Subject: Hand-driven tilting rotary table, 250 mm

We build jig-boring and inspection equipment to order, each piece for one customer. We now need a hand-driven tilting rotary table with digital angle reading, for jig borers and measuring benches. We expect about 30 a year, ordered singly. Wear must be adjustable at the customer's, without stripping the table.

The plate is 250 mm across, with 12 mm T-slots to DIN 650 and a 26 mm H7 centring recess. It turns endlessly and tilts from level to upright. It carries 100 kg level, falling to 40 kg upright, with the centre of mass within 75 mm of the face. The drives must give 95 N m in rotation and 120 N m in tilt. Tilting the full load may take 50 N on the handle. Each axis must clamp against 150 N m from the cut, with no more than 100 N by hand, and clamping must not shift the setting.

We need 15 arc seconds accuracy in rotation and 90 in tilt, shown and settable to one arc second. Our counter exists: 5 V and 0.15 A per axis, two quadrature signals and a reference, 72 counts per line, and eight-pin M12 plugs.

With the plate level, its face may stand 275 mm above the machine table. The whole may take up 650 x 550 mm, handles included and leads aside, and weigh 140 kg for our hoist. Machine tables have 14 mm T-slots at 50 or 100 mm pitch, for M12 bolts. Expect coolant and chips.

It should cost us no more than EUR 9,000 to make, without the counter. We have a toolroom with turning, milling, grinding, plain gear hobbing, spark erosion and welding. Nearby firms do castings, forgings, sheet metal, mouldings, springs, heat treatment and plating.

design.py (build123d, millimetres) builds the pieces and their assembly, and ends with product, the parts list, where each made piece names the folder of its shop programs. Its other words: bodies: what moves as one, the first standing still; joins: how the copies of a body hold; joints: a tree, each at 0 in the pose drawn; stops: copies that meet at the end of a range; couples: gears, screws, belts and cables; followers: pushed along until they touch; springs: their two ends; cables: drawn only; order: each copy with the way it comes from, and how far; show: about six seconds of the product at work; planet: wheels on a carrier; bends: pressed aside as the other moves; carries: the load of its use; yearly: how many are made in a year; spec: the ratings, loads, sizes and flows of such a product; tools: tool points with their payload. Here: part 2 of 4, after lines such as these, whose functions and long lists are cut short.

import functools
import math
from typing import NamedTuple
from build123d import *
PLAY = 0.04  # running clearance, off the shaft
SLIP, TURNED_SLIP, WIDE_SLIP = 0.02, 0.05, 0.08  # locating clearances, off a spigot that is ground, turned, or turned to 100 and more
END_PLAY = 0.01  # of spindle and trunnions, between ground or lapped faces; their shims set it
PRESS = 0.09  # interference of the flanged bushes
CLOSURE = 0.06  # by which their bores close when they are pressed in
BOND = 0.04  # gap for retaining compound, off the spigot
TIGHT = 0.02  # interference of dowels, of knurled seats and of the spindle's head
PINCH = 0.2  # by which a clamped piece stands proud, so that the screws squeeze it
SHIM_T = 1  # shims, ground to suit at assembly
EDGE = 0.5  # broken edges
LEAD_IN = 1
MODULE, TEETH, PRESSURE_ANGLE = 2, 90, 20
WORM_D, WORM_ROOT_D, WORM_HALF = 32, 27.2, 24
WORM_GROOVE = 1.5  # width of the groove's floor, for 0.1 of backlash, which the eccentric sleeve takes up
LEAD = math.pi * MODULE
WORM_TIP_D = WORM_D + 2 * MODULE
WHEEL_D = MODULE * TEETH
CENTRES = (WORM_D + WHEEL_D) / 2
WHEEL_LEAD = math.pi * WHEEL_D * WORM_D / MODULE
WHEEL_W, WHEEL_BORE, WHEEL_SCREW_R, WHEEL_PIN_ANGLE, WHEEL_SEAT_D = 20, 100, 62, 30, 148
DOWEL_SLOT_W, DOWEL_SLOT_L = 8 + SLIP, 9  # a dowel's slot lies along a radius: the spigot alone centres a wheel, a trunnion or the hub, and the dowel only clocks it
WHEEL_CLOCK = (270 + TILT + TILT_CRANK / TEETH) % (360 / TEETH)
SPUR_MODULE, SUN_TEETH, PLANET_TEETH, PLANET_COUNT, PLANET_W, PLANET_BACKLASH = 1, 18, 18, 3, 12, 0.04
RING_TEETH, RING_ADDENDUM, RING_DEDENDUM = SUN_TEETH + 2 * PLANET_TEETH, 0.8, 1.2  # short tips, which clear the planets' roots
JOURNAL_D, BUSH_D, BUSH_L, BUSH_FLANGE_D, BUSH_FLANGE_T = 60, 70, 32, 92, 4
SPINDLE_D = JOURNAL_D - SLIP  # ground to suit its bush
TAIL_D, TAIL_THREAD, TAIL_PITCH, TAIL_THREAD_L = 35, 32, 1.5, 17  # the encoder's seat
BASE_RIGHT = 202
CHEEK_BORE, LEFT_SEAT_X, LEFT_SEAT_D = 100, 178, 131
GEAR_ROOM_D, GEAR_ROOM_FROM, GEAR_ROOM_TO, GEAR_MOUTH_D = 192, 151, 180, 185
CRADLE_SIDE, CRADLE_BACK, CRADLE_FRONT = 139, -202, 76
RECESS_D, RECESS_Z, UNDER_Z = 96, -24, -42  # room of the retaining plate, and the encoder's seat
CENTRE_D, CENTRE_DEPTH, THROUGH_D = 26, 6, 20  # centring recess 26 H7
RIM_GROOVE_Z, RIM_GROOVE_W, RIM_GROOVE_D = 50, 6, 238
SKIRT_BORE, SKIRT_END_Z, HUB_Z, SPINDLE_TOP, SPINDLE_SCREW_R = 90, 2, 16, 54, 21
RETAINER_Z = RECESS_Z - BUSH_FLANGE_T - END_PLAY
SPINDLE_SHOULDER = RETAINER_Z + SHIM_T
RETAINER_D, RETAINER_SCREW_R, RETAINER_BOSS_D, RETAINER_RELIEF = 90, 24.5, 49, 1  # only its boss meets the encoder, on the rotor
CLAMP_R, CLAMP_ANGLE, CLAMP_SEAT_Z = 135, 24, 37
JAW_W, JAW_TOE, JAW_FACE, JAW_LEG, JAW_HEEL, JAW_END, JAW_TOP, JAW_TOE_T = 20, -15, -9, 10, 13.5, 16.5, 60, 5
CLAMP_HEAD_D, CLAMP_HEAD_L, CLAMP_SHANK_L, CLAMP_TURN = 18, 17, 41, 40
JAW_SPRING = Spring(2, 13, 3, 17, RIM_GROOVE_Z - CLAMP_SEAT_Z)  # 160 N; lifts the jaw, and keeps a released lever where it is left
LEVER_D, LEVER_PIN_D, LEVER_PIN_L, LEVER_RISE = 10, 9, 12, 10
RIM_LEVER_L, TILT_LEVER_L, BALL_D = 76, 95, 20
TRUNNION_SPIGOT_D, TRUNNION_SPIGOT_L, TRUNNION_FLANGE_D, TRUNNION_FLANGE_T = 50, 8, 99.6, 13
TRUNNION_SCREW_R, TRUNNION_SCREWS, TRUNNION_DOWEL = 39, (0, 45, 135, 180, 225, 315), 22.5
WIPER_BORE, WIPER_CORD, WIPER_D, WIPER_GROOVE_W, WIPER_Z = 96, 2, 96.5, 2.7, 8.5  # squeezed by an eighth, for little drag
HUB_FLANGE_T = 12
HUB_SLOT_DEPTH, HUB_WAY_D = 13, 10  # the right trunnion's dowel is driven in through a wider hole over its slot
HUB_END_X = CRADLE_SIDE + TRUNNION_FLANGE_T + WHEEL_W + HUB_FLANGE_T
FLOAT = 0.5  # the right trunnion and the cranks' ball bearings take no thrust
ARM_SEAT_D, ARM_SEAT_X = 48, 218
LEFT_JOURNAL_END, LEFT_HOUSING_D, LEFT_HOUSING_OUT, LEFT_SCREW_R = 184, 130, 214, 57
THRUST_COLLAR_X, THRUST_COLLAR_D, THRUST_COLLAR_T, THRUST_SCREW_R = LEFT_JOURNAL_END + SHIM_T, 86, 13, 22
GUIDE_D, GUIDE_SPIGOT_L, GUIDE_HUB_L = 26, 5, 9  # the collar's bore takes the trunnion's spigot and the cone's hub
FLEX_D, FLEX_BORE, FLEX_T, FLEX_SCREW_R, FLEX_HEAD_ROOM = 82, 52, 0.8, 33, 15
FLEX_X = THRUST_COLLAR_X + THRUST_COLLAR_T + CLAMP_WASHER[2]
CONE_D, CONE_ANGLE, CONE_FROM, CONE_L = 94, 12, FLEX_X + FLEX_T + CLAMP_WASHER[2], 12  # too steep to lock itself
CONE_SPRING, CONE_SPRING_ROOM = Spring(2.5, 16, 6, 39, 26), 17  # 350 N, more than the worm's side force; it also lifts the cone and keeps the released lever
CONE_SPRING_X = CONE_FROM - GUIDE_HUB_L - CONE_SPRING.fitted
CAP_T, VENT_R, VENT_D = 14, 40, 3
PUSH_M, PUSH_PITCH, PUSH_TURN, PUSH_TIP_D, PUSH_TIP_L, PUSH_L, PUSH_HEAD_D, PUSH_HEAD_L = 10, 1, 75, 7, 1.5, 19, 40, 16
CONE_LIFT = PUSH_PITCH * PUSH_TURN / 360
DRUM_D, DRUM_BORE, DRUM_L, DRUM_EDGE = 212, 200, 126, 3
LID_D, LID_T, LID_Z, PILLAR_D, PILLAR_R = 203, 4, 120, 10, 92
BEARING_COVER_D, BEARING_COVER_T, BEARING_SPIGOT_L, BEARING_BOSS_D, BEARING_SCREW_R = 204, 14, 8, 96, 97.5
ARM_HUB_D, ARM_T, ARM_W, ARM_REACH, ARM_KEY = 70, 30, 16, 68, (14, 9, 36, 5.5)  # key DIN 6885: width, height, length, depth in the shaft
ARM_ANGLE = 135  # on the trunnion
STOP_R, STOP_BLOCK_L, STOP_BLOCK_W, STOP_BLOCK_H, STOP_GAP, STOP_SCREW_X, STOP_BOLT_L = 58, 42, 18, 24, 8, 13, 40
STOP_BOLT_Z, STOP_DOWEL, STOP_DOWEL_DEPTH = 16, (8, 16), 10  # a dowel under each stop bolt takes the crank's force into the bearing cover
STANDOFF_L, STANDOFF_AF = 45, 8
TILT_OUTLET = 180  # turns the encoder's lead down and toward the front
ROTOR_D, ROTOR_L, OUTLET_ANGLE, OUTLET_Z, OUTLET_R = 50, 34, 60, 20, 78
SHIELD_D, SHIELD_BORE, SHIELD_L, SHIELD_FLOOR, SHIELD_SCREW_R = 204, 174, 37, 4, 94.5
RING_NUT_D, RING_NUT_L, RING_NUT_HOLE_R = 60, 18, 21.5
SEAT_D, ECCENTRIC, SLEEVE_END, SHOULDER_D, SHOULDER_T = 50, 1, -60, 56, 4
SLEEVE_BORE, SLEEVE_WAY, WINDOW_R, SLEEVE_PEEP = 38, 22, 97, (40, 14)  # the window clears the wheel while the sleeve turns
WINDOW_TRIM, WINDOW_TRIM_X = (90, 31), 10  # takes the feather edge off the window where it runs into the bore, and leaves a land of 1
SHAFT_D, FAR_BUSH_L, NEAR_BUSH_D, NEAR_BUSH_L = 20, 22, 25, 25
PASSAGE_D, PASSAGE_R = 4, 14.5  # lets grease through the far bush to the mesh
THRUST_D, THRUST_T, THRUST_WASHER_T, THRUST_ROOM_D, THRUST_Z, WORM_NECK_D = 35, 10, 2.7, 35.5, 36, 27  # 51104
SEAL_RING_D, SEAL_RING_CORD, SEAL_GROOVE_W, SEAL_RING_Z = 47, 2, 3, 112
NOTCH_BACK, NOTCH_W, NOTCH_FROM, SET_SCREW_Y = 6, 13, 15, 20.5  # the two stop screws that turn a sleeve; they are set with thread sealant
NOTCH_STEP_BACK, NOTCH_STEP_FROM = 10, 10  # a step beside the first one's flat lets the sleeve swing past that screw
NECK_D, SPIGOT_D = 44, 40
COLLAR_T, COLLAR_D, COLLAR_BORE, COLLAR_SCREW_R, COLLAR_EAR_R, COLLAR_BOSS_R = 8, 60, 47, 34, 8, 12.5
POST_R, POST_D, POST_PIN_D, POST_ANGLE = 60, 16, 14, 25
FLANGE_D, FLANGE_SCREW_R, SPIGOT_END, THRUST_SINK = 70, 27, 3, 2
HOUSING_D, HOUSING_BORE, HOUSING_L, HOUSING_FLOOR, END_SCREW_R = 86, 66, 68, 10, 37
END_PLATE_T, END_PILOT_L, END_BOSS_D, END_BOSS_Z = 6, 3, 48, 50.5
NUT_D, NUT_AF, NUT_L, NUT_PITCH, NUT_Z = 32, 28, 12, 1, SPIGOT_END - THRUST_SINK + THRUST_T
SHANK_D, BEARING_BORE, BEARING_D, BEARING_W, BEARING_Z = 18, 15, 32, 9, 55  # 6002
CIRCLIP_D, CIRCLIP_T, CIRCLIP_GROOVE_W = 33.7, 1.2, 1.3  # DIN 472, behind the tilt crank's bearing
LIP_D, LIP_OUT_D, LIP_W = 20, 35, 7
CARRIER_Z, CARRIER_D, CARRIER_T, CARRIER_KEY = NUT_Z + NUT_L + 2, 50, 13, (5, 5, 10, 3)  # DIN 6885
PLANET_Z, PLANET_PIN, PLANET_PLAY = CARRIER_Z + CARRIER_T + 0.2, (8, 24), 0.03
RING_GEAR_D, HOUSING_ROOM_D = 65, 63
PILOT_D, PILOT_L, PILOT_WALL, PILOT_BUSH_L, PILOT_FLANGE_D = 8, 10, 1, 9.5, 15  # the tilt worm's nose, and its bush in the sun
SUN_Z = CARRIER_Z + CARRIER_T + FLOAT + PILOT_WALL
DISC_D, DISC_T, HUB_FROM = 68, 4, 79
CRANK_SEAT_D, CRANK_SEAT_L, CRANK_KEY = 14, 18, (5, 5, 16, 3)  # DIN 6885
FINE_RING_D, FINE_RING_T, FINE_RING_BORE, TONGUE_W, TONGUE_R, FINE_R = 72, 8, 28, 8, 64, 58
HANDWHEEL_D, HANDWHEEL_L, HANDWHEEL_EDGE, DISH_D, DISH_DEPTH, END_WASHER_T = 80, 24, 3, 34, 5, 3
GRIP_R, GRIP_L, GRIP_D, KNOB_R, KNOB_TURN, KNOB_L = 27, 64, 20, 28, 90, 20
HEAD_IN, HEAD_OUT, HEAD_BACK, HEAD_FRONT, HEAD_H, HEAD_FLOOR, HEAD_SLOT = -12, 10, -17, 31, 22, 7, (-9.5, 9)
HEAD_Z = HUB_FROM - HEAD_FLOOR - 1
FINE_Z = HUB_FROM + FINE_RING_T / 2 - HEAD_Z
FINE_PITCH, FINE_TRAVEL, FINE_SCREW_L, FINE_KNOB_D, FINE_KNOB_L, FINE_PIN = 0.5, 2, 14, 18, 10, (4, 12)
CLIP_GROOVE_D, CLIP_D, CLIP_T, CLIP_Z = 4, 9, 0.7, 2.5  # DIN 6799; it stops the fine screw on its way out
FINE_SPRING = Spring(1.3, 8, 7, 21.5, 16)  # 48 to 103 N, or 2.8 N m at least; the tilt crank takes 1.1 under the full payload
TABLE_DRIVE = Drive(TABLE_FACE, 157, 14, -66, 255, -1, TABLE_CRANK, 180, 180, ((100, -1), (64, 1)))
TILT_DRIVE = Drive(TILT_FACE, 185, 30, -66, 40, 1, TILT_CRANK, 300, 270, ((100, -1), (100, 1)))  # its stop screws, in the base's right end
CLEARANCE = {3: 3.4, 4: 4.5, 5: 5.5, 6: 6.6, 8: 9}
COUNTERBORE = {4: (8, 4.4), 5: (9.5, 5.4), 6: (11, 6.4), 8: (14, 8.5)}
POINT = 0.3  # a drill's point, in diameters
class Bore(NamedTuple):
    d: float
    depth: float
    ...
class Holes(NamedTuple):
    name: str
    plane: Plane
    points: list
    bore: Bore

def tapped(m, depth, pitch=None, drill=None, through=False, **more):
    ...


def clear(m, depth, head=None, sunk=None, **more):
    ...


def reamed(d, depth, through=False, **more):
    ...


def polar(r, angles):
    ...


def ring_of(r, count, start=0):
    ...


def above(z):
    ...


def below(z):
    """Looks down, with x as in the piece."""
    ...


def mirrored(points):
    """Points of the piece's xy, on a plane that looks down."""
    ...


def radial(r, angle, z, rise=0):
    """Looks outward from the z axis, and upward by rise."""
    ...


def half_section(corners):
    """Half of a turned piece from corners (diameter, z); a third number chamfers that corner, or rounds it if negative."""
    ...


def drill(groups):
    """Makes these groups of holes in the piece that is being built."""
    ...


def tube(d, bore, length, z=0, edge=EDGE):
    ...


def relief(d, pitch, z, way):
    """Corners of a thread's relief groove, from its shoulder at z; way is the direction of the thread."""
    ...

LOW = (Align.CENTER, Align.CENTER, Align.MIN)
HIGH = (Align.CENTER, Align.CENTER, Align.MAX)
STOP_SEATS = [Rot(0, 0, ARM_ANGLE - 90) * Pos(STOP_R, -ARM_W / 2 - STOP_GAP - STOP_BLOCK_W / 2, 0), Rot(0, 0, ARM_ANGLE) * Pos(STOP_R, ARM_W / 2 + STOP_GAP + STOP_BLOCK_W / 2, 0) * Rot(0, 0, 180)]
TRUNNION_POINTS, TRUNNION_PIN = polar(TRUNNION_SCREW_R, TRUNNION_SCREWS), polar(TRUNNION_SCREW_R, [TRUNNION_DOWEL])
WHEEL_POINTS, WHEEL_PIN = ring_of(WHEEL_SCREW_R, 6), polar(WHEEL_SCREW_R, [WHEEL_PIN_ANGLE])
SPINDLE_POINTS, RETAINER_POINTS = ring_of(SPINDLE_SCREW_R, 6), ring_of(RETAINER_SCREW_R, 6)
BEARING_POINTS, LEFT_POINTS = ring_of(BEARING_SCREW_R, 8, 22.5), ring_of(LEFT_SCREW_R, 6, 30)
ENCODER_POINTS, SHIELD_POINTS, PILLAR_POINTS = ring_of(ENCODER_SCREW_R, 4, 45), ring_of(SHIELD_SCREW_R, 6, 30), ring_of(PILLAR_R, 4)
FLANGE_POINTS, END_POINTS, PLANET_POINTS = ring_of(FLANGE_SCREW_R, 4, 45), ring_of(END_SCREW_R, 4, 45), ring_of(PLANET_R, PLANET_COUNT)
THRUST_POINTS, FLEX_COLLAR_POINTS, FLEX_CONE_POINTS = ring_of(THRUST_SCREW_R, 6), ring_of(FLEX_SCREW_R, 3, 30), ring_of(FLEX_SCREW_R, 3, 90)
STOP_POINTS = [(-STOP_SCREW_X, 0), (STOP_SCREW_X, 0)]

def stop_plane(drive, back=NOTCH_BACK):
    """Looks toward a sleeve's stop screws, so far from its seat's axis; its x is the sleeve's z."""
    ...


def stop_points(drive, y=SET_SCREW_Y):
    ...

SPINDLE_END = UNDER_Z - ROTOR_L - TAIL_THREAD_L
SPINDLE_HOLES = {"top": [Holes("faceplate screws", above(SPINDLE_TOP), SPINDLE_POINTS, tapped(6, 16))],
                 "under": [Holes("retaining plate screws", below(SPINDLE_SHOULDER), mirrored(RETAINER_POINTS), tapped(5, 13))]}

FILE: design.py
def make_spindle():
    tail, thread_z = TAIL_D - SLIP, UNDER_Z - ROTOR_L + 1
    with BuildPart() as spindle:
        revolve(half_section([(THROUGH_D, SPINDLE_TOP, EDGE), (SPINDLE_D, SPINDLE_TOP, LEAD_IN), (SPINDLE_D, SPINDLE_SHOULDER, LEAD_IN), (tail, SPINDLE_SHOULDER), (tail, thread_z, EDGE),
                              *relief(TAIL_THREAD, TAIL_PITCH, thread_z, -1), (TAIL_THREAD, SPINDLE_END, 1.2), (THROUGH_D, SPINDLE_END, EDGE)]), Axis.Z)
        for groups in SPINDLE_HOLES.values():
            drill(groups)
    return spindle.part


RETAINER_T = RETAINER_Z - UNDER_Z
RETAINER_SUNK = COUNTERBORE[5][1] + RETAINER_RELIEF
RETAINER_HOLES = [Holes("screw holes", above(RETAINER_T), RETAINER_POINTS, clear(5, RETAINER_T, "cap", RETAINER_SUNK))]


def retaining_plate_section():
    bore, face = TAIL_D + 0.2, RETAINER_T - RETAINER_RELIEF
    return half_section([(bore, 0, EDGE), (RETAINER_D, 0, EDGE), (RETAINER_D, face, EDGE), (RETAINER_BOSS_D, face), (RETAINER_BOSS_D, RETAINER_T), (bore, RETAINER_T, EDGE)])


def make_retaining_plate():
    with BuildPart() as plate:
        revolve(retaining_plate_section(), Axis.Z)
        drill(RETAINER_HOLES)
    return plate.part


def shim(bore, points, m):
    with BuildPart() as part:
        with BuildSketch():
            Circle(JOURNAL_D / 2 - EDGE)
            Circle(bore / 2, mode=Mode.SUBTRACT)
            with Locations(*points):
                Circle(CLEARANCE[m] / 2, mode=Mode.SUBTRACT)
        extrude(amount=SHIM_T)
    return part.part


def make_spindle_shim():
    return shim(TAIL_D + 1, RETAINER_POINTS, 5)


def make_flanged_bush():
    d, bore, groove = BUSH_D + PRESS, JOURNAL_D + CLOSURE, BUSH_L / 2 - BUSH_FLANGE_T
    with BuildPart() as bush:
        revolve(half_section([(bore, -BUSH_FLANGE_T, LEAD_IN), (BUSH_FLANGE_D, -BUSH_FLANGE_T, EDGE), (BUSH_FLANGE_D, 0), (d, 0), (d, BUSH_L - BUSH_FLANGE_T, LEAD_IN), (bore, BUSH_L - BUSH_FLANGE_T, LEAD_IN),
                              (bore, groove + 2), (JOURNAL_D + 2, groove + 2), (JOURNAL_D + 2, groove - 2), (bore, groove - 2)]), Axis.Z)  # with a groove that is packed with grease
    return bush.part


WHEEL_HOLES = [Holes("screw holes", below(-WHEEL_W / 2), mirrored(WHEEL_POINTS), clear(8, WHEEL_W, "cap"))]


def dowel_slot(r, angle):
    with BuildSketch() as slot:
        with PolarLocations(r, 1, angle):
            SlotOverall(DOWEL_SLOT_L, DOWEL_SLOT_W)
    return slot.sketch


WHEEL_SLOT, TRUNNION_SLOT = dowel_slot(WHEEL_SCREW_R, WHEEL_PIN_ANGLE), dowel_slot(TRUNNION_SCREW_R, TRUNNION_DOWEL)


@functools.cache
def wheel_blank():
    with BuildPart() as blank:
        revolve(tube(WHEEL_D + 2 * MODULE, WHEEL_BORE, WHEEL_W, -WHEEL_W / 2), Axis.Z)
    return blank.part


def tooth_gap(module, teeth, turn=0, depth=1.25, backlash=0):
    """The involute gap after the tooth on +x, so many modules deep under the pitch circle, and turned by so many degrees."""
    pitch_r, involute = module * teeth / 2, lambda a: math.degrees(math.tan(a) - a)
    base, root = pitch_r * math.cos(math.radians(PRESSURE_ANGLE)), pitch_r - depth * module
    radii = (max(root, base), pitch_r, pitch_r + 1.25 * module)
    half = [90 / teeth + math.degrees(backlash / 2 / pitch_r) - involute(math.radians(PRESSURE_ANGLE)) + involute(math.acos(base / r)) for r in radii]
    left, right = ([polar(r, [turn + 180 / teeth + way * h])[0] for r, h in zip(radii, half)] for way in (1, -1))
    floor = polar(root, [turn + 180 / teeth + way * half[0] for way in (1, -1)]) if root < base else []
    with BuildSketch() as gap:
        with BuildLine():
            ThreePointArc(*right)
            Line(right[2], left[2])
            ThreePointArc(*left[::-1])
            Polyline(left[0], *floor, right[0])
        make_face()
    return gap.sketch


def make_worm_wheel():
    reach = WHEEL_W / 2 + 1
    with BuildPart() as gap:  # the hobber feeds right across the face, so the teeth are helical, without a throat, and bed in on the worm
        loft([Pos(0, 0, z) * tooth_gap(MODULE, TEETH, 360 * z / WHEEL_LEAD) for z in (-reach, reach)], ruled=True)
    with BuildPart() as wheel:
        add(wheel_blank())
        drill(WHEEL_HOLES)
        extrude(WHEEL_SLOT, amount=reach, both=True, mode=Mode.SUBTRACT)
        with PolarLocations(0, TEETH):
            add(gap.part, mode=Mode.SUBTRACT)
    return wheel.part


def jaw_outline():
    """The jaw from the side: toe in the rim groove, and a leg that bears on the cradle only at its far end."""
    under, top = RIM_GROOVE_Z - CLAMP_SEAT_Z, JAW_TOP - CLAMP_SEAT_Z
    with BuildSketch() as outline:
        Polygon((JAW_TOE, under), (JAW_LEG, under), (JAW_LEG, EDGE), (JAW_HEEL, 0), (JAW_END, 0), (JAW_END, top - 4), (JAW_END - 4, top), (JAW_FACE, top), (JAW_FACE, under + JAW_TOE_T), (JAW_TOE, under + JAW_TOE_T), align=None)
        fillet(outline.vertices().filter_by(lambda v: (v.X, v.Y) == (JAW_LEG, under)), 3.5)
    return outline.sketch


JAW_HOLES = [Holes("screw hole", above(JAW_TOP - CLAMP_SEAT_Z), [(0, 0)], Bore(8.4, JAW_TOP - RIM_GROOVE_Z, through=True))]


def make_rim_jaw():
    with BuildPart() as jaw:
        extrude(Plane.XZ * jaw_outline(), amount=JAW_W / 2, both=True)
        drill(JAW_HOLES)
    return jaw.part


def coil(spring):
    with BuildPart() as part:
        Cylinder(spring.d / 2, spring.fitted, align=LOW)
        Cylinder(spring.d / 2 - spring.wire, spring.fitted, align=LOW, mode=Mode.SUBTRACT)
    return part.part


def make_jaw_spring():
    return coil(JAW_SPRING)


CLAMP_SCREW_HOLES = [Holes("lever seat", radial(CLAMP_HEAD_D / 2 - 2, 0, CLAMP_HEAD_L / 2 + 1.5, LEVER_RISE), [(0, 0)], reamed(LEVER_PIN_D, CLAMP_HEAD_D, True, sink=(LEVER_D + 0.5, 0), proud=3))]


def make_clamp_screw():
    with BuildPart() as screw:
        revolve(half_section([(0, -CLAMP_SHANK_L), (8, -CLAMP_SHANK_L, 1), (8, 0), (CLAMP_HEAD_D, 0, EDGE), (CLAMP_HEAD_D, CLAMP_HEAD_L, -2), (0, CLAMP_HEAD_L)]), Axis.Z)
        drill(CLAMP_SCREW_HOLES)
    return screw.part


def lever(length):
    pin = LEVER_PIN_D + TIGHT  # knurled
    with BuildPart() as rod:
        revolve(half_section([(0, -LEVER_PIN_L), (pin, -LEVER_PIN_L, EDGE), (pin, 0), (LEVER_D, 0), (LEVER_D, length, EDGE), *relief(6, 1, length, 1), (6, length + 10, 0.8), (0, length + 10)]), Axis.Z)
    return rod.part


def make_rim_lever():
    return lever(RIM_LEVER_L)


def make_tilt_lever():
    return lever(TILT_LEVER_L)


# ==== Trunnions, tilt clamp and stops

def trunnion_flange():
    """Corners of the spigot and of the flange with its wiper groove."""
    spigot, a, b = TRUNNION_SPIGOT_D - SLIP, WIPER_Z - WIPER_GROOVE_W / 2, WIPER_Z + WIPER_GROOVE_W / 2
    return [(0, -TRUNNION_SPIGOT_L), (spigot, -TRUNNION_SPIGOT_L, LEAD_IN), (spigot, 0), (TRUNNION_FLANGE_D, 0, LEAD_IN), (TRUNNION_FLANGE_D, a), (WIPER_D, a), (WIPER_D, b), (TRUNNION_FLANGE_D, b),
            (TRUNNION_FLANGE_D, TRUNNION_FLANGE_T, EDGE), (JOURNAL_D - PLAY, TRUNNION_FLANGE_T)]


def flange_holes(thickness):
    return [Holes("screw holes", above(thickness), TRUNNION_POINTS, clear(8, thickness, "cap"))]


LEFT_TRUNNION_HOLES = flange_holes(TRUNNION_FLANGE_T) + [Holes("thrust collar screws", above(LEFT_JOURNAL_END - CRADLE_SIDE), THRUST_POINTS, tapped(8, 17))]
RIGHT_TRUNNION_HOLES = [Holes("screw holes", below(0), mirrored(TRUNNION_POINTS), clear(8, TRUNNION_FLANGE_T))]
TILT_ENCODER_X = BASE_RIGHT + BEARING_COVER_T + STANDOFF_L
ARM_KEY_Z = ARM_SEAT_X + ARM_KEY[2] / 2 + 1.5 - CRADLE_SIDE


def make_left_trunnion():
    end, floor, spigot = LEFT_JOURNAL_END - CRADLE_SIDE, CONE_SPRING_X - CRADLE_SIDE, GUIDE_D - SLIP
    with BuildPart() as trunnion:
        revolve(half_section([*trunnion_flange(), (JOURNAL_D - PLAY, end, EDGE), (spigot, end), (spigot, end + GUIDE_SPIGOT_L, EDGE),
                              (CONE_SPRING_ROOM, end + GUIDE_SPIGOT_L), (CONE_SPRING_ROOM, floor), (0, floor)]), Axis.Z)
        drill(LEFT_TRUNNION_HOLES)
        extrude(TRUNNION_SLOT, amount=TRUNNION_FLANGE_T, mode=Mode.SUBTRACT)
    return trunnion.part


def keyway(key, d, z, angle):
    """The floor of a shaft's keyway, with x along the shaft."""
    return Plane(Rot(0, 0, angle) * Pos(d / 2 - key[3], 0, z) * Rot(0, 90, 0))


def make_right_trunnion():
    arm, tail = ARM_SEAT_X - CRADLE_SIDE, TILT_ENCODER_X - CRADLE_SIDE
    thread_z = tail + ROTOR_L - 1
    end = thread_z + 1 + TAIL_THREAD_L
    with BuildPart() as trunnion:
        revolve(half_section([*trunnion_flange(), (JOURNAL_D - PLAY, arm, LEAD_IN), (ARM_SEAT_D - SLIP, arm), (ARM_SEAT_D - SLIP, tail, LEAD_IN), (TAIL_D - SLIP, tail), (TAIL_D - SLIP, thread_z, EDGE),
                              *relief(TAIL_THREAD, TAIL_PITCH, thread_z, 1), (TAIL_THREAD, end, 1.2), (0, end)]), Axis.Z)
        with BuildSketch(keyway(ARM_KEY, ARM_SEAT_D, ARM_KEY_Z, ARM_ANGLE)):
            SlotOverall(ARM_KEY[2], ARM_KEY[0])
        extrude(amount=ARM_KEY[1], mode=Mode.SUBTRACT)
        drill(RIGHT_TRUNNION_HOLES)
        extrude(TRUNNION_SLOT, amount=TRUNNION_FLANGE_T, mode=Mode.SUBTRACT)
    return trunnion.part


HUB_L = WHEEL_W + HUB_FLANGE_T
HUB_HOLES = flange_holes(HUB_L) + [Holes("way of the trunnion's dowel", above(HUB_L), TRUNNION_PIN, Bore(HUB_WAY_D, HUB_L - HUB_SLOT_DEPTH)),
                                   Holes("wheel screws", above(HUB_L), ring_of(WHEEL_SCREW_R, 6, WHEEL_CLOCK), tapped(8, HUB_FLANGE_T, through=True)),
                                   Holes("wheel dowel", above(HUB_L), polar(WHEEL_SCREW_R, [WHEEL_PIN_ANGLE + WHEEL_CLOCK]), reamed(8 - TIGHT, HUB_FLANGE_T, True))]


def make_wheel_hub():
    with BuildPart() as hub:
        revolve(half_section([(JOURNAL_D, 0, LEAD_IN), (WHEEL_BORE - WIDE_SLIP, 0, LEAD_IN), (WHEEL_BORE - WIDE_SLIP, WHEEL_W), (WHEEL_SEAT_D, WHEEL_W, EDGE), (WHEEL_SEAT_D, HUB_L, LEAD_IN), (JOURNAL_D, HUB_L, EDGE)]), Axis.Z)
        drill(HUB_HOLES)
        extrude(TRUNNION_SLOT, amount=HUB_SLOT_DEPTH, mode=Mode.SUBTRACT)
    return hub.part


BEARING_BOSS_Z = HUB_END_X + FLOAT + BUSH_FLANGE_T - BASE_RIGHT
STOP_SCREW_POINTS = [tuple((seat * Pos(*p)).position)[:2] for seat in STOP_SEATS for p in STOP_POINTS]
BEARING_COVER_HOLES = [Holes("screw holes", above(BEARING_COVER_T), BEARING_POINTS, clear(5, BEARING_COVER_T)), Holes("encoder standoffs", above(BEARING_COVER_T), ENCODER_POINTS, tapped(5, 10)),
                       Holes("lid pillars", above(BEARING_COVER_T), PILLAR_POINTS, tapped(5, 9)), Holes("stop block screws", above(BEARING_COVER_T), STOP_SCREW_POINTS, tapped(8, 13)),
                       Holes("stop block dowels", above(BEARING_COVER_T), [tuple(seat.position)[:2] for seat in STOP_SEATS], reamed(STOP_DOWEL[0] - TIGHT, STOP_DOWEL_DEPTH))]


def make_bearing_cover():
    spigot = GEAR_MOUTH_D - WIDE_SLIP
    with BuildPart() as cover:
        revolve(half_section([(BUSH_D, BEARING_BOSS_Z, LEAD_IN), (BEARING_BOSS_D, BEARING_BOSS_Z, EDGE), (BEARING_BOSS_D, -BEARING_SPIGOT_L, -2), (spigot, -BEARING_SPIGOT_L, LEAD_IN), (spigot, 0),
                              (BEARING_COVER_D - 0.1, 0), (BEARING_COVER_D - 0.1, BEARING_COVER_T, EDGE), (BUSH_D, BEARING_COVER_T, EDGE)]), Axis.Z)
        drill(BEARING_COVER_HOLES)
    return cover.part


LEFT_HOUSING_L = LEFT_HOUSING_OUT - LEFT_SEAT_X
LEFT_BOSS_Z = CRADLE_SIDE + TRUNNION_FLANGE_T + END_PLAY + BUSH_FLANGE_T - LEFT_SEAT_X
LEFT_HOUSING_HOLES = [Holes("screw holes", above(LEFT_HOUSING_L), LEFT_POINTS, clear(6, LEFT_HOUSING_L))]


def cone_d(x):
    """The clamp cone's diameter so far left of the spindle."""
    return CONE_D + 2 * (x - CONE_FROM) * math.tan(math.radians(CONE_ANGLE))


def make_left_housing():
    spigot, floor, seat = CHEEK_BORE - WIDE_SLIP, THRUST_COLLAR_X - LEFT_SEAT_X, FLEX_X - LEFT_SEAT_X
    with BuildPart() as housing:
        revolve(half_section([(BUSH_D, LEFT_BOSS_Z, LEAD_IN), (spigot, LEFT_BOSS_Z, LEAD_IN), (spigot, 0), (LEFT_HOUSING_D, 0), (LEFT_HOUSING_D, LEFT_HOUSING_L, EDGE),
                              (cone_d(LEFT_HOUSING_OUT + CONE_LIFT), LEFT_HOUSING_L), (cone_d(FLEX_X + CONE_LIFT), seat), (cone_d(FLEX_X + CONE_LIFT), floor), (BUSH_D, floor)]), Axis.Z)
        drill(LEFT_HOUSING_HOLES)
    return housing.part


THRUST_COLLAR_HOLES = [Holes("screw holes", above(THRUST_COLLAR_T), THRUST_POINTS, clear(8, THRUST_COLLAR_T, "cap")),
                       Holes("flex ring screws", above(THRUST_COLLAR_T), FLEX_COLLAR_POINTS, tapped(8, THRUST_COLLAR_T, through=True))]
HEAD_ROOM_DEPTH = COUNTERBORE[8][1]


def thrust_collar_section():
    return tube(THRUST_COLLAR_D, GUIDE_D, THRUST_COLLAR_T)


def make_thrust_collar():
    with BuildPart() as collar:
        revolve(thrust_collar_section(), Axis.Z)
        with Locations(*[(x, y, THRUST_COLLAR_T) for x, y in FLEX_CONE_POINTS]):
            Cylinder(FLEX_HEAD_ROOM / 2, HEAD_ROOM_DEPTH, align=HIGH, mode=Mode.SUBTRACT)  # room for the heads of the cone's screws
        drill(THRUST_COLLAR_HOLES)
    return collar.part


def make_flex_ring():
    """Screwed to collar and cone in turn: it carries the clamp's torque without play, and bends as the cone slides."""
    with BuildPart() as part:
        with BuildSketch():
            Circle(FLEX_D / 2)
            Circle(FLEX_BORE / 2, mode=Mode.SUBTRACT)
            with Locations(*FLEX_COLLAR_POINTS, *FLEX_CONE_POINTS):
                Circle(8.2 / 2, mode=Mode.SUBTRACT)
        extrude(amount=FLEX_T)
    return part.part


CONE_HOLES = [Holes("flex ring screws", above(CONE_L), FLEX_CONE_POINTS, tapped(8, CONE_L, through=True)),
              Holes("ways to the collar's screws", above(CONE_L), FLEX_COLLAR_POINTS, Bore(FLEX_HEAD_ROOM, CONE_L, through=True))]


def cone_section():
    hub = GUIDE_D - PLAY
    return half_section([(0, -GUIDE_HUB_L), (hub, -GUIDE_HUB_L, EDGE), (hub, 0), (CONE_D, 0), (cone_d(CONE_FROM + CONE_L), CONE_L), (0, CONE_L)])


def make_clamp_cone():
    with BuildPart() as cone:
        revolve(cone_section(), Axis.Z)
        drill(CONE_HOLES)
    return cone.part


def make_cone_shim():
    return shim(GUIDE_D + 1, THRUST_POINTS, 8)


def make_cone_spring():
    return coil(CONE_SPRING)


CAP_HOLES = [Holes("screw holes", above(CAP_T), LEFT_POINTS, clear(6, CAP_T, "cap", edge=EDGE)), Holes("lever screw", above(CAP_T), [(0, 0)], tapped(PUSH_M, CAP_T, PUSH_PITCH, through=True)),
             Holes("grease vent", above(CAP_T), [(0, -VENT_R)], Bore(VENT_D, CAP_T, through=True))]


def cap_section():
    return half_section([(0, 0), (LEFT_HOUSING_D, 0, EDGE), (LEFT_HOUSING_D, CAP_T, 1.5), (0, CAP_T)])


def make_clamp_cap():
    """It goes on in any of six places, which sets where the lever tightens."""
    with BuildPart() as cap:
        revolve(cap_section(), Axis.Z)
        drill(CAP_HOLES)
    return cap.part


PUSH_HOLES = [Holes("lever seat", radial(PUSH_HEAD_D / 2 - 1, 0, PUSH_HEAD_L / 2), [(0, 0)], reamed(LEVER_PIN_D, LEVER_PIN_L + 1, sink=(LEVER_D + 0.5, 0), proud=2))]


def make_push_screw():
    tip = PUSH_TIP_L - PUSH_L
    with BuildPart() as screw:
        revolve(half_section([(0, -PUSH_L), (PUSH_TIP_D, -PUSH_L), (PUSH_M, tip), *relief(PUSH_M, PUSH_PITCH, 0, -1)[::-1], (PUSH_HEAD_D, 0, EDGE), (PUSH_HEAD_D, PUSH_HEAD_L, -3), (0, PUSH_HEAD_L)]), Axis.Z)
        drill(PUSH_HOLES)
    return screw.part


ARM_KEYWAY_TO = ARM_SEAT_D / 2 + ARM_KEY[1] - ARM_KEY[3] + 0.3
ARM_HOLES = [Holes("set screw", radial(ARM_HUB_D / 2, 180, ARM_T / 2), [(0, 0)], tapped(6, (ARM_HUB_D - ARM_SEAT_D) / 2 + 1, through=True))]


def arm_outline():
    with BuildSketch() as outline:
        Circle(ARM_HUB_D / 2)
        Rectangle(ARM_REACH, ARM_W, align=(Align.MIN, Align.CENTER))
        fillet(outline.vertices().filter_by(lambda v: 0 < v.X < ARM_REACH), 8.5)
        fillet(outline.vertices().group_by(Axis.X)[-1], 3)
    return outline.sketch


def make_stop_arm():
    with BuildPart() as arm:
        extrude(arm_outline(), amount=ARM_T)
        Cylinder(ARM_SEAT_D / 2, ARM_T, align=LOW, mode=Mode.SUBTRACT)
        Box(ARM_KEYWAY_TO, ARM_KEY[0], ARM_T, align=(Align.MIN, Align.CENTER, Align.MIN), mode=Mode.SUBTRACT)
        drill(ARM_HOLES)
    return arm.part


STOP_BOLT_FACE = Plane((0, -STOP_BLOCK_W / 2, STOP_BOLT_Z), (1, 0, 0), (0, -1, 0))
STOP_BLOCK_HOLES = [Holes("screw holes", above(STOP_BLOCK_H), STOP_POINTS, clear(8, STOP_BLOCK_H)), Holes("stop bolt", STOP_BOLT_FACE, [(0, 0)], tapped(8, STOP_BLOCK_W, through=True)),
                    Holes("dowel hole", below(0), [(0, 0)], reamed(STOP_DOWEL[0], STOP_DOWEL[1] - STOP_DOWEL_DEPTH + FLOAT))]


def stop_block_outline():
    with BuildSketch() as outline:
        RectangleRounded(STOP_BLOCK_L, STOP_BLOCK_W, 2)
    return outline.sketch


def make_stop_block():
    with BuildPart() as block:
        extrude(stop_block_outline(), amount=STOP_BLOCK_H)
        drill(STOP_BLOCK_HOLES)
    return block.part


# ==== Encoder covers

def gland_port(r, angle, z, wall):
    return Holes("cable gland", radial(r - 1, angle, z), [(0, 0)], tapped(12, wall, 1.5, through=True, sink=(19, 0), proud=2))


DRUM_HOLES = [gland_port(DRUM_D / 2, TILT_OUTLET + OUTLET_ANGLE, TILT_ENCODER_X - BASE_RIGHT + OUTLET_Z, (DRUM_D - DRUM_BORE) / 2)]


def make_drum():
    skirt = BEARING_COVER_T + 7  # clears the cover's screw heads
    with BuildPart() as drum:
        revolve(half_section([(BEARING_COVER_D, 0, LEAD_IN), (DRUM_D, 0, EDGE), (DRUM_D, DRUM_L, -DRUM_EDGE), (LID_D, DRUM_L, EDGE), (LID_D, LID_Z), (DRUM_BORE, LID_Z), (DRUM_BORE, skirt), (BEARING_COVER_D, skirt)]), Axis.Z)
        drill(DRUM_HOLES)
    return drum.part


LID_HOLES = [Holes("screw holes", above(LID_T), PILLAR_POINTS, clear(4, LID_T, "flat"))]


def make_drum_lid():
    with BuildPart() as lid:
        Cylinder(LID_D / 2 - 0.3, LID_T, align=LOW)
        drill(LID_HOLES)
    return lid.part


PILLAR_L = LID_Z - BEARING_COVER_T - PINCH
PILLAR_HOLES = {"end": [Holes("lid screw", above(PILLAR_L), [(0, 0)], tapped(4, 10))], "cross": [Holes("tommy hole", radial(PILLAR_D / 2, 0, PILLAR_L - 22), [(0, 0)], Bore(4, PILLAR_D, through=True))]}


def make_lid_pillar():
    with BuildPart() as pillar:
        revolve(half_section([(0, -7.5), (5, -7.5, 0.6), *relief(5, 0.8, 0, -1)[::-1], (PILLAR_D, 0, EDGE), (PILLAR_D, PILLAR_L, EDGE), (0, PILLAR_L)]), Axis.Z)
        for groups in PILLAR_HOLES.values():
            drill(groups)
    return pillar.part


SHIELD_SUNK = 11
SHIELD_HOLES = {"face": [Holes("screw holes", above(SHIELD_L), SHIELD_POINTS, clear(5, SHIELD_L, "cap", SHIELD_SUNK))], "side": [gland_port(SHIELD_D / 2, OUTLET_ANGLE, OUTLET_Z, (SHIELD_D - SHIELD_BORE) / 2)]}


def make_encoder_cover():
    """The lead is drawn out through the gland's hole as the cover goes on."""
    inside = SHIELD_L - SHIELD_FLOOR
    with BuildPart() as cover:
        revolve(half_section([(SHIELD_BORE, 0, EDGE), (SHIELD_D, 0, EDGE), (SHIELD_D, SHIELD_L, 2), (RING_NUT_D + 1, SHIELD_L, EDGE), (RING_NUT_D + 1, inside), (SHIELD_BORE, inside, -2)]), Axis.Z)
        for groups in SHIELD_HOLES.values():
            drill(groups)
    return cover.part

RING_NUT_HOLES = [Holes("spanner holes", above(RING_NUT_L), ring_of(RING_NUT_HOLE_R, 4), Bore(5, 6, cone=5 + 2 * EDGE)),
                  Holes("lock screw", radial(RING_NUT_D / 2, 45, RING_NUT_L / 2), [(0, 0)], tapped(6, (RING_NUT_D - TAIL_THREAD) / 2 + 0.5, through=True, cone=6 + 2 * EDGE))]


def make_ring_nut():
    with BuildPart() as nut:
        revolve(half_section([(TAIL_THREAD, 0, EDGE), (RING_NUT_D, 0, EDGE), (RING_NUT_D, RING_NUT_L, 3), (TAIL_THREAD, RING_NUT_L, EDGE)]), Axis.Z)
        drill(RING_NUT_HOLES)
    return nut.part


# ==== Worm drives

def crank_end(drive):
    """Corners of the seats of ball bearing and handwheel."""
    seat, end = drive.housing + HUB_FROM - 0.5, drive.housing + HUB_FROM + CRANK_SEAT_L
    return [(BEARING_BORE, drive.housing + BEARING_Z), (BEARING_BORE, seat - 1), (CRANK_SEAT_D - SLIP, seat), (CRANK_SEAT_D - SLIP, end, EDGE), (0, end)]


def carrier_end(drive):
    """Corners of the carrier's seat, and of the nose that steadies the sun."""
    seat, nose, end = CRANK_SEAT_D - SLIP, PILOT_D - SLIP, drive.housing + CARRIER_Z + CARRIER_T
    return [(seat, end - CARRIER_T), (seat, end, EDGE), (nose, end), (nose, end + PILOT_L, EDGE), (0, end + PILOT_L)]


def worm_blank(drive):
    h, shaft, far = drive.housing, SHAFT_D - PLAY, SLEEVE_END + FAR_BUSH_L + 2
    thread_end = h + CARRIER_Z
    outer_end = carrier_end(drive) if drive is TILT_DRIVE else [(SHANK_D, h + BEARING_Z), *crank_end(drive)]
    with BuildPart() as blank:
        revolve(half_section([(0, SLEEVE_END + 1), (shaft, SLEEVE_END + 1, LEAD_IN), (shaft, far), (WORM_NECK_D, far, EDGE), (WORM_NECK_D, -WORM_HALF - 2), (WORM_TIP_D, -WORM_HALF), (WORM_TIP_D, WORM_HALF),
                              (WORM_NECK_D, WORM_HALF + 2), (WORM_NECK_D, THRUST_Z), (shaft, THRUST_Z), (shaft, h + NUT_Z - 0.5), *relief(SHAFT_D, NUT_PITCH, h + NUT_Z - 0.5, 1),
                              (SHAFT_D, thread_end - LEAD_IN), (SHANK_D, thread_end), *outer_end]), Axis.Z)
    return blank.part


def crank_end_hole(drive):
    return Holes("handwheel screw", above(drive.housing + HUB_FROM + CRANK_SEAT_L), [(0, 0)], tapped(5, 12))


def crank_keyway(drive):
    return keyway(CRANK_KEY, CRANK_SEAT_D, drive.housing + HUB_FROM + CRANK_SEAT_L / 2, 0)


CARRIER_KEYWAY = keyway(CARRIER_KEY, CRANK_SEAT_D, TILT_DRIVE.housing + CARRIER_Z + CARRIER_T / 2, 0)


def worm(drive, key, floor, holes):
    """Right-hand, one start; its groove crosses +x at z = 0."""
    # The hardened flanks are lapped instead of thread-ground
    root, out = WORM_ROOT_D / 2, WORM_TIP_D / 2 + 0.5
    flank = WORM_GROOVE / 2 + (out - root) * math.tan(math.radians(PRESSURE_ANGLE))
    turns = math.ceil((WORM_HALF + 2 + flank) / LEAD)
    with BuildPart() as groove:
        with BuildSketch(Plane.XZ):
            Polygon((root, -WORM_GROOVE / 2), (out, -flank), (out, flank), (root, WORM_GROOVE / 2), align=None)
        sweep(path=Edge.make_helix(LEAD, LEAD, root), is_frenet=True)
    with BuildPart() as shaft:
        add(worm_blank(drive).rotate(Axis.Z, 100))
        for k in range(-turns, turns):
            add(Pos(0, 0, k * LEAD) * groove.part, mode=Mode.SUBTRACT)
        with BuildSketch(floor):
            SlotOverall(key[2], key[0])
        extrude(amount=key[1], mode=Mode.SUBTRACT)
        drill(holes)
    return shaft.part


def make_table_worm():
    return worm(TABLE_DRIVE, CRANK_KEY, crank_keyway(TABLE_DRIVE), [crank_end_hole(TABLE_DRIVE)])


def make_tilt_worm():
    return worm(TILT_DRIVE, CARRIER_KEY, CARRIER_KEYWAY, [])


def spur_gaps(teeth, **form):
    """All the gaps of a spur gear; one of them lies on +x."""
    with BuildSketch() as gaps:
        with PolarLocations(0, teeth, -180 / teeth):
            add(tooth_gap(SPUR_MODULE, teeth, **form))
    return gaps.sketch


def crank_shaft_section():
    face, shoulder = TILT_DRIVE.housing + SUN_Z, TILT_DRIVE.housing + BEARING_Z
    tip, bore = SPUR_MODULE * (SUN_TEETH + 2), PILOT_D + 2 * PILOT_WALL
    return half_section([(0, face + PILOT_L), (bore, face + PILOT_L), (bore, face, PILOT_WALL), (tip, face, EDGE), (tip, shoulder), *crank_end(TILT_DRIVE)])


def make_crank_shaft():
    """The sun is cut on its inner end, with a tooth on +x."""
    gaps = Pos(0, 0, TILT_DRIVE.housing + SUN_Z) * Rot(0, 0, 180 / SUN_TEETH) * spur_gaps(SUN_TEETH)
    with BuildPart() as shaft:
        revolve(crank_shaft_section(), Axis.Z)
        extrude(gaps, amount=BEARING_Z - SUN_Z, dir=(0, 0, 1), mode=Mode.SUBTRACT)
        with BuildSketch(crank_keyway(TILT_DRIVE)):
            SlotOverall(CRANK_KEY[2], CRANK_KEY[0])
        extrude(amount=CRANK_KEY[1], mode=Mode.SUBTRACT)
        drill([crank_end_hole(TILT_DRIVE)])
    return shaft.part


def planet_section():
    return tube(SPUR_MODULE * (PLANET_TEETH + 2), PLANET_PIN[0] + PLANET_PLAY, PLANET_W, edge=0.3)


def make_planet():
    gaps = spur_gaps(PLANET_TEETH, backlash=PLANET_BACKLASH)
    with BuildPart() as planet:
        revolve(planet_section(), Axis.Z)
        extrude(gaps, amount=PLANET_W, dir=(0, 0, 1), mode=Mode.SUBTRACT)
    return planet.part


def ring_gear_section():
    return tube(RING_GEAR_D + TIGHT, SPUR_MODULE * (RING_TEETH - 2 * RING_ADDENDUM), PLANET_W)  # knurled outside


def ring_gear_hollow():
    teeth = spur_gaps(RING_TEETH, depth=RING_ADDENDUM, backlash=-PLANET_BACKLASH)
    with BuildSketch() as hollow:
        Circle(SPUR_MODULE * (RING_TEETH / 2 + RING_DEDENDUM))
        add(teeth, mode=Mode.SUBTRACT)
    return hollow.sketch


def make_ring_gear():
    hollow = ring_gear_hollow()
    with BuildPart() as gear:
        revolve(ring_gear_section(), Axis.Z)
        extrude(hollow, amount=PLANET_W, dir=(0, 0, 1), mode=Mode.SUBTRACT)
    return gear.part


CRANK_KEYWAY_TO = CRANK_SEAT_D / 2 + CRANK_KEY[1] - CRANK_KEY[3] + 0.3
CARRIER_HOLES = [Holes("planet pins", above(CARRIER_T), PLANET_POINTS, reamed(PLANET_PIN[0] - TIGHT, CARRIER_T, True))]


def carrier_section():
    return tube(CARRIER_D, CRANK_SEAT_D, CARRIER_T)


def make_planet_carrier():
    with BuildPart() as carrier:
        revolve(carrier_section(), Axis.Z)
        Box(CRANK_KEYWAY_TO, CARRIER_KEY[0], CARRIER_T, align=(Align.MIN, Align.CENTER, Align.MIN), mode=Mode.SUBTRACT)
        drill(CARRIER_HOLES)
    return carrier.part


def sleeve_seat_section(drive):
    """The eccentric part of a sleeve, about its own axis."""
    seat, a, b = SEAT_D - TURNED_SLIP, SEAL_RING_Z - SEAL_GROOVE_W / 2, SEAL_RING_Z + SEAL_GROOVE_W / 2
    return half_section([(0, SLEEVE_END), (seat, SLEEVE_END, LEAD_IN), (seat, a), (SEAL_RING_D, a), (SEAL_RING_D, b), (seat, b), (seat, drive.face - SHOULDER_T), (SHOULDER_D, drive.face - SHOULDER_T), (SHOULDER_D, drive.shoulder), (0, drive.shoulder)])


def sleeve_neck_section(drive):
    shoulder, end = drive.housing - drive.flange_l, drive.housing + SPIGOT_END
    return half_section([(0, drive.shoulder), (NECK_D, drive.shoulder), (NECK_D, shoulder, EDGE), (SPIGOT_D - TURNED_SLIP, shoulder), (SPIGOT_D - TURNED_SLIP, end, EDGE), (0, end)])


OUTER_SEAT_Z = TILT_DRIVE.housing + SPIGOT_END - THRUST_SINK - NEAR_BUSH_L - 1  # a second near bush steadies the tilt worm's outer end, which carries the planets and the crank shaft


def sleeve_bore_section(drive):
    end, bush, drilled = drive.housing + SPIGOT_END, THRUST_Z + THRUST_T, NEAR_BUSH_D - 0.5
    mouth = [(SLEEVE_WAY, OUTER_SEAT_Z), (NEAR_BUSH_D, OUTER_SEAT_Z), (NEAR_BUSH_D, end - THRUST_SINK)] if drive is TILT_DRIVE else [(SLEEVE_WAY, end - THRUST_SINK)]
    return half_section([(0, SLEEVE_END), (SLEEVE_BORE + 1, SLEEVE_END), (SLEEVE_BORE, SLEEVE_END + EDGE), (SLEEVE_BORE, THRUST_Z), (THRUST_ROOM_D, THRUST_Z), (THRUST_ROOM_D, bush), (NEAR_BUSH_D, bush), (NEAR_BUSH_D, bush + NEAR_BUSH_L + 1),
                         (drilled, bush + NEAR_BUSH_L + 1), (drilled, bush + NEAR_BUSH_L + 1.5), (SLEEVE_WAY, bush + NEAR_BUSH_L + 1.5 + POINT * (drilled - SLEEVE_WAY)),
                         *mouth, (THRUST_ROOM_D, end - THRUST_SINK), (THRUST_ROOM_D, end), (0, end)])


SLEEVE_BACK = Plane((-NOTCH_BACK, ECCENTRIC, 0), (0, 0, 1), (-1, 0, 0))  # looks away from the wheel; its x is the sleeve's z
SLEEVE_FRONT = Plane((WINDOW_TRIM_X, 0, 0), (0, 0, 1), (1, 0, 0))  # looks toward the wheel


@functools.cache
def sleeve_notches(drive):
    """Flats for the two stop screws."""
    with BuildSketch() as notches:
        with Locations(*stop_points(drive, NOTCH_FROM + 15)):
            RectangleRounded(NOTCH_W, 30, 4.2)
    return stop_plane(drive) * notches.sketch


@functools.cache
def notch_step(drive):
    with BuildSketch() as step:
        with Locations(stop_points(drive, NOTCH_STEP_FROM + 15)[0]):
            RectangleRounded(NOTCH_W, 30, 4.2)
    return stop_plane(drive, NOTCH_STEP_BACK) * step.sketch


def sleeve(drive):
    with BuildPart() as seat:
        revolve(sleeve_seat_section(drive), Axis.Z)
    with BuildPart() as part:
        add(Pos(0, ECCENTRIC, 0) * seat.part)
        revolve(sleeve_neck_section(drive), Axis.Z)
        revolve(sleeve_bore_section(drive), Axis.Z, mode=Mode.SUBTRACT)
        with Locations((CENTRES, 0, 0)):
            Cylinder(WINDOW_R, 2 * SEAT_D, rotation=(90, 0, 0), mode=Mode.SUBTRACT)  # lets the wheel in
        with BuildSketch(SLEEVE_FRONT):
            SlotOverall(*WINDOW_TRIM)
        extrude(amount=SEAT_D, mode=Mode.SUBTRACT)
        extrude(sleeve_notches(drive), amount=SEAT_D, mode=Mode.SUBTRACT)
        extrude(notch_step(drive), amount=SEAT_D, mode=Mode.SUBTRACT)
        with BuildSketch(SLEEVE_BACK):
            SlotOverall(*SLEEVE_PEEP)
        extrude(amount=SEAT_D, mode=Mode.SUBTRACT)
    return part.part


def make_table_sleeve():
    return sleeve(TABLE_DRIVE)


def make_tilt_sleeve():
    return sleeve(TILT_DRIVE)


FAR_BUSH_HOLES = [Holes("grease passage", above(FAR_BUSH_L), [(-PASSAGE_R, 0)], Bore(PASSAGE_D, FAR_BUSH_L, through=True))]


def make_far_bush():
    with BuildPart() as bush:
        revolve(tube(SLEEVE_BORE - BOND, SHAFT_D, FAR_BUSH_L), Axis.Z)
        drill(FAR_BUSH_HOLES)
    return bush.part


def make_near_bush():
    with BuildPart() as bush:
        revolve(tube(NEAR_BUSH_D - BOND, SHAFT_D, NEAR_BUSH_L), Axis.Z)
    return bush.part


NUT_HOLES = [Holes("lock screw", radial(NUT_D / 2, 0, NUT_L / 2), [(0, 0)], tapped(4, (NUT_D - SHAFT_D) / 2 + 0.5, through=True))]


def make_end_play_nut():
    with BuildPart() as nut:
        revolve(half_section([(SHAFT_D, 0), (NUT_D, 0, EDGE), (NUT_D, NUT_L, EDGE), (SHAFT_D, NUT_L)]), Axis.Z)
        with Locations((0, NUT_AF / 2 + 2, NUT_L / 2), (0, -NUT_AF / 2 - 2, NUT_L / 2)):
            Box(NUT_D, 4, NUT_L, align=LOW, mode=Mode.SUBTRACT)  # spanner flats on its outer half
        drill(NUT_HOLES)
    return nut.part


COLLAR_POST = polar(POST_R, [POST_ANGLE])
COLLAR_HOLES = [Holes("screw holes", above(COLLAR_T), ring_of(COLLAR_SCREW_R, 2), clear(6, COLLAR_T)), Holes("post seat", above(COLLAR_T), COLLAR_POST, reamed(POST_PIN_D, COLLAR_T, True))]


def collar_outline():
    discs = [((0, 0), COLLAR_D / 2), ((COLLAR_SCREW_R, 0), COLLAR_EAR_R), (COLLAR_POST[0], COLLAR_BOSS_R), ((-COLLAR_SCREW_R, 0), COLLAR_EAR_R)]
    with BuildSketch() as outline:
        for centre, r in discs:
            with Locations(centre):
                Circle(r)
        for i, j in ((0, 1), (1, 2), (0, 2), (0, 3)):  # tangent webs between the discs
            (a, ra), (b, rb) = discs[i], discs[j]
            way, spread = math.degrees(math.atan2(b[1] - a[1], b[0] - a[0])), math.degrees(math.acos((ra - rb) / math.dist(a, b)))
            sides = [[Vector(c) + Vector(p) for p in polar(r, [way - spread, way + spread])] for c, r in ((a, ra), (b, rb))]
            Polygon(sides[0][0], sides[1][0], sides[1][1], sides[0][1], align=None)
        Circle(COLLAR_BORE / 2, mode=Mode.SUBTRACT)
    return outline.sketch


def make_collar():
    """Clamps the sleeve's shoulder and carries the post; it is turned over for the rotation drive."""
    with BuildPart() as collar:
        extrude(collar_outline(), amount=COLLAR_T)
        drill(COLLAR_HOLES)
    return collar.part


def post_length(drive):
    return drive.housing + HEAD_Z - drive.shoulder - COLLAR_T


def post_hole(drive):
    return Holes("head screw", above(post_length(drive)), [(0, 0)], tapped(6, 12))


def post(drive):
    pin = POST_PIN_D + TIGHT  # knurled
    with BuildPart() as rod:
        revolve(half_section([(0, 0.5 - COLLAR_T), (pin, 0.5 - COLLAR_T, EDGE), (pin, 0), (POST_D, 0), (POST_D, post_length(drive), EDGE), (0, post_length(drive))]), Axis.Z)
        drill([post_hole(drive)])
    return rod.part


def make_table_post():
    return post(TABLE_DRIVE)


def make_tilt_post():
    return post(TILT_DRIVE)


FINE_X = FINE_R - POST_R
HEAD_SCREW_FACE = Plane((FINE_X, HEAD_BACK, FINE_Z), (1, 0, 0), (0, -1, 0))
HEAD_SPRING_FACE = Plane((FINE_X, HEAD_FRONT, FINE_Z), (1, 0, 0), (0, 1, 0))
HEAD_HOLES = {"top": [Holes("post screw", above(HEAD_FLOOR), [(0, 0)], clear(6, HEAD_FLOOR, "flat"))],
              "sides": [Holes("fine screw", HEAD_SCREW_FACE, [(0, 0)], tapped(6, HEAD_SLOT[0] - HEAD_BACK, FINE_PITCH, through=True)),
                        Holes("spring pocket", HEAD_SPRING_FACE, [(0, 0)], tapped(10, 14, drill=HEAD_FRONT - HEAD_SLOT[1], through=True))]}


def head_outline():
    with BuildSketch() as outline:
        with Locations(((HEAD_IN + HEAD_OUT) / 2, (HEAD_BACK + HEAD_FRONT) / 2)):
            RectangleRounded(HEAD_OUT - HEAD_IN, HEAD_FRONT - HEAD_BACK, 3)
    return outline.sketch


def make_post_head():
    with BuildPart() as head:
        extrude(head_outline(), amount=HEAD_H)
        with Locations((0, sum(HEAD_SLOT) / 2, HEAD_FLOOR)):
            Box(2 * (HEAD_OUT - HEAD_IN), HEAD_SLOT[1] - HEAD_SLOT[0], HEAD_H, align=LOW, mode=Mode.SUBTRACT)
        for groups in HEAD_HOLES.values():
            drill(groups)
    return head.part


def make_fine_screw():
    back = CLIP_Z - FINE_SCREW_L
    front = back - CLIP_T - 0.05
    with BuildPart() as screw:  # M6 x 0.5, with a knurled knob
        revolve(half_section([(0, -FINE_SCREW_L), (2, -FINE_SCREW_L), (6, EDGE - FINE_SCREW_L), (6, front), (CLIP_GROOVE_D, front), (CLIP_GROOVE_D, back), (6, back), *relief(6, FINE_PITCH, 0, -1)[::-1],
                              (FINE_KNOB_D, 0, LEAD_IN), (FINE_KNOB_D, FINE_KNOB_L, LEAD_IN), (0, FINE_KNOB_L)]), Axis.Z)
    return screw.part


def make_fine_spring():
    return coil(FINE_SPRING)


TONGUE_SIDE = Plane((FINE_R, TONGUE_W / 2, FINE_RING_T / 2), (1, 0, 0), (0, 1, 0))
FINE_RING_HOLES = [Holes("anvil pin", TONGUE_SIDE, [(0, 0)], reamed(FINE_PIN[0] - TIGHT, TONGUE_W, True))]


def fine_ring_outline():
    with BuildSketch() as outline:
        Circle(FINE_RING_D / 2)
        Rectangle(TONGUE_R, TONGUE_W, align=(Align.MIN, Align.CENTER))
        fillet(outline.vertices().filter_by(lambda v: 0 < v.X < TONGUE_R), 6.5)
        fillet(outline.vertices().group_by(Axis.X)[-1], 1.5)
    return outline.sketch


def make_fine_ring():
    with BuildPart() as ring:
        extrude(fine_ring_outline(), amount=FINE_RING_T)
        Cylinder(FINE_RING_BORE / 2, FINE_RING_T, align=LOW, mode=Mode.SUBTRACT)
        drill(FINE_RING_HOLES)
    return ring.part


def flange_hole_groups(drive):
    return {"face": [Holes("housing screws", above(0), FLANGE_POINTS, tapped(5, 9))],
            "side": [Holes("set screw", radial(FLANGE_D / 2, a, -7), [(0, 0)], tapped(6, (FLANGE_D - SPIGOT_D) / 2 + 0.5, through=True)) for a in (180, 270)]}


def housing_flange(drive):
    with BuildPart() as flange:
        revolve(half_section([(SPIGOT_D, -drive.flange_l, EDGE), (FLANGE_D, -drive.flange_l, -2.5), (FLANGE_D, 0, EDGE), (SPIGOT_D, 0, EDGE)]), Axis.Z)
        for groups in flange_hole_groups(drive).values():
            drill(groups)
    return flange.part


def make_table_flange():
    return housing_flange(TABLE_DRIVE)


def make_tilt_flange():
    return housing_flange(TILT_DRIVE)


HOUSING_HOLES = {"mouth": [Holes("end plate screws", above(HOUSING_L), END_POINTS, tapped(4, 9))], "back": [Holes("screw holes", below(0), FLANGE_POINTS, clear(5, HOUSING_FLOOR))]}


def make_drive_housing():
    """Its stepped bore seats the ring gear of the tilt drive."""
    seat_end = PLANET_Z + PLANET_W + 1
    with BuildPart() as housing:
        revolve(half_section([(SPIGOT_D, 0, EDGE), (HOUSING_D, 0, -5), (HOUSING_D, HOUSING_L, 0.8), (HOUSING_BORE, HOUSING_L, EDGE), (HOUSING_BORE, seat_end + LEAD_IN), (RING_GEAR_D, seat_end),
                              (RING_GEAR_D, PLANET_Z), (HOUSING_ROOM_D, PLANET_Z), (HOUSING_ROOM_D, HOUSING_FLOOR), (SPIGOT_D, HOUSING_FLOOR, EDGE)]), Axis.Z)
        for groups in HOUSING_HOLES.values():
            drill(groups)
    return housing.part


END_PLATE_HOLES = [Holes("screw holes", above(END_PLATE_T), END_POINTS, clear(4, END_PLATE_T, "flat"))]


def make_end_plate():
    boss, rib, pilot = END_BOSS_Z - HOUSING_L, BEARING_Z + BEARING_W + FLOAT - HOUSING_L, HOUSING_BORE - TURNED_SLIP
    seal, clip = END_PLATE_T - LIP_W, BEARING_Z - HOUSING_L
    with BuildPart() as plate:
        revolve(half_section([(BEARING_D, boss, EDGE), (END_BOSS_D, boss, LEAD_IN), (END_BOSS_D, -END_PILOT_L), (pilot, -END_PILOT_L, EDGE), (pilot, 0), (HOUSING_D, 0, 0.8), (HOUSING_D, END_PLATE_T, EDGE),
                              (LIP_OUT_D, END_PLATE_T, EDGE), (LIP_OUT_D, seal), (BEARING_D - 4, seal), (BEARING_D - 4, rib), (BEARING_D, rib),
                              (BEARING_D, clip), (CIRCLIP_D, clip), (CIRCLIP_D, clip - CIRCLIP_GROOVE_W), (BEARING_D, clip - CIRCLIP_GROOVE_W)]), Axis.Z)
        drill(END_PLATE_HOLES)
    return plate.part


DISC_L = HUB_FROM - BEARING_Z - BEARING_W


def make_backing_disc():
    """Its hub runs in the lip seal and clamps the ball bearing; its face backs the fine ring."""
    with BuildPart() as disc:
        revolve(half_section([(BEARING_BORE + 0.03, 0, 0.3), (LIP_D, 0, LEAD_IN), (LIP_D, DISC_L - DISC_T), (DISC_D, DISC_L - DISC_T, EDGE), (DISC_D, DISC_L, EDGE), (BEARING_BORE + 0.03, DISC_L, 0.3)]), Axis.Z)
    return disc.part


WEB_Z = FINE_RING_T + 0.1  # the fine ring is ground to run in this gap
HANDWHEEL_HOLES = [Holes("grip", above(HANDWHEEL_L), [(GRIP_R, 0)], tapped(8, HANDWHEEL_L - WEB_Z, through=True)),
                   Holes("clamp knob, in any of three", above(HANDWHEEL_L), ring_of(KNOB_R, 3, 60), tapped(6, HANDWHEEL_L - WEB_Z, through=True))]


def make_handwheel():
    dish, hub = HANDWHEEL_L - DISH_DEPTH, FINE_RING_BORE - PLAY
    with BuildPart() as wheel:
        revolve(half_section([(CRANK_SEAT_D, 0, EDGE), (hub, 0, EDGE), (hub, WEB_Z), (HANDWHEEL_D, WEB_Z, -HANDWHEEL_EDGE), (HANDWHEEL_D, HANDWHEEL_L, -HANDWHEEL_EDGE),
                              (DISH_D + DISH_DEPTH, HANDWHEEL_L), (DISH_D, dish), (CRANK_SEAT_D, dish)]), Axis.Z)
        Box(CRANK_KEYWAY_TO, CRANK_KEY[0], HANDWHEEL_L, align=(Align.MIN, Align.CENTER, Align.MIN), mode=Mode.SUBTRACT)
        drill(HANDWHEEL_HOLES)
    return wheel.part


# ==== Bought parts

CAP_HEAD, KEY_SIZE = {4: 7, 5: 8.5, 6: 10, 8: 13}, {3: 2, 4: 3, 5: 4, 6: 5, 8: 6}
LOCK_SCREWS = {4: (6, 2.5, 1.9, 0.9, 1), 6: (12, 3.5, 2.9, 1.4, 1.4)}  # length, socket's depth; the tip's diameter, and its length outside and inside the screw
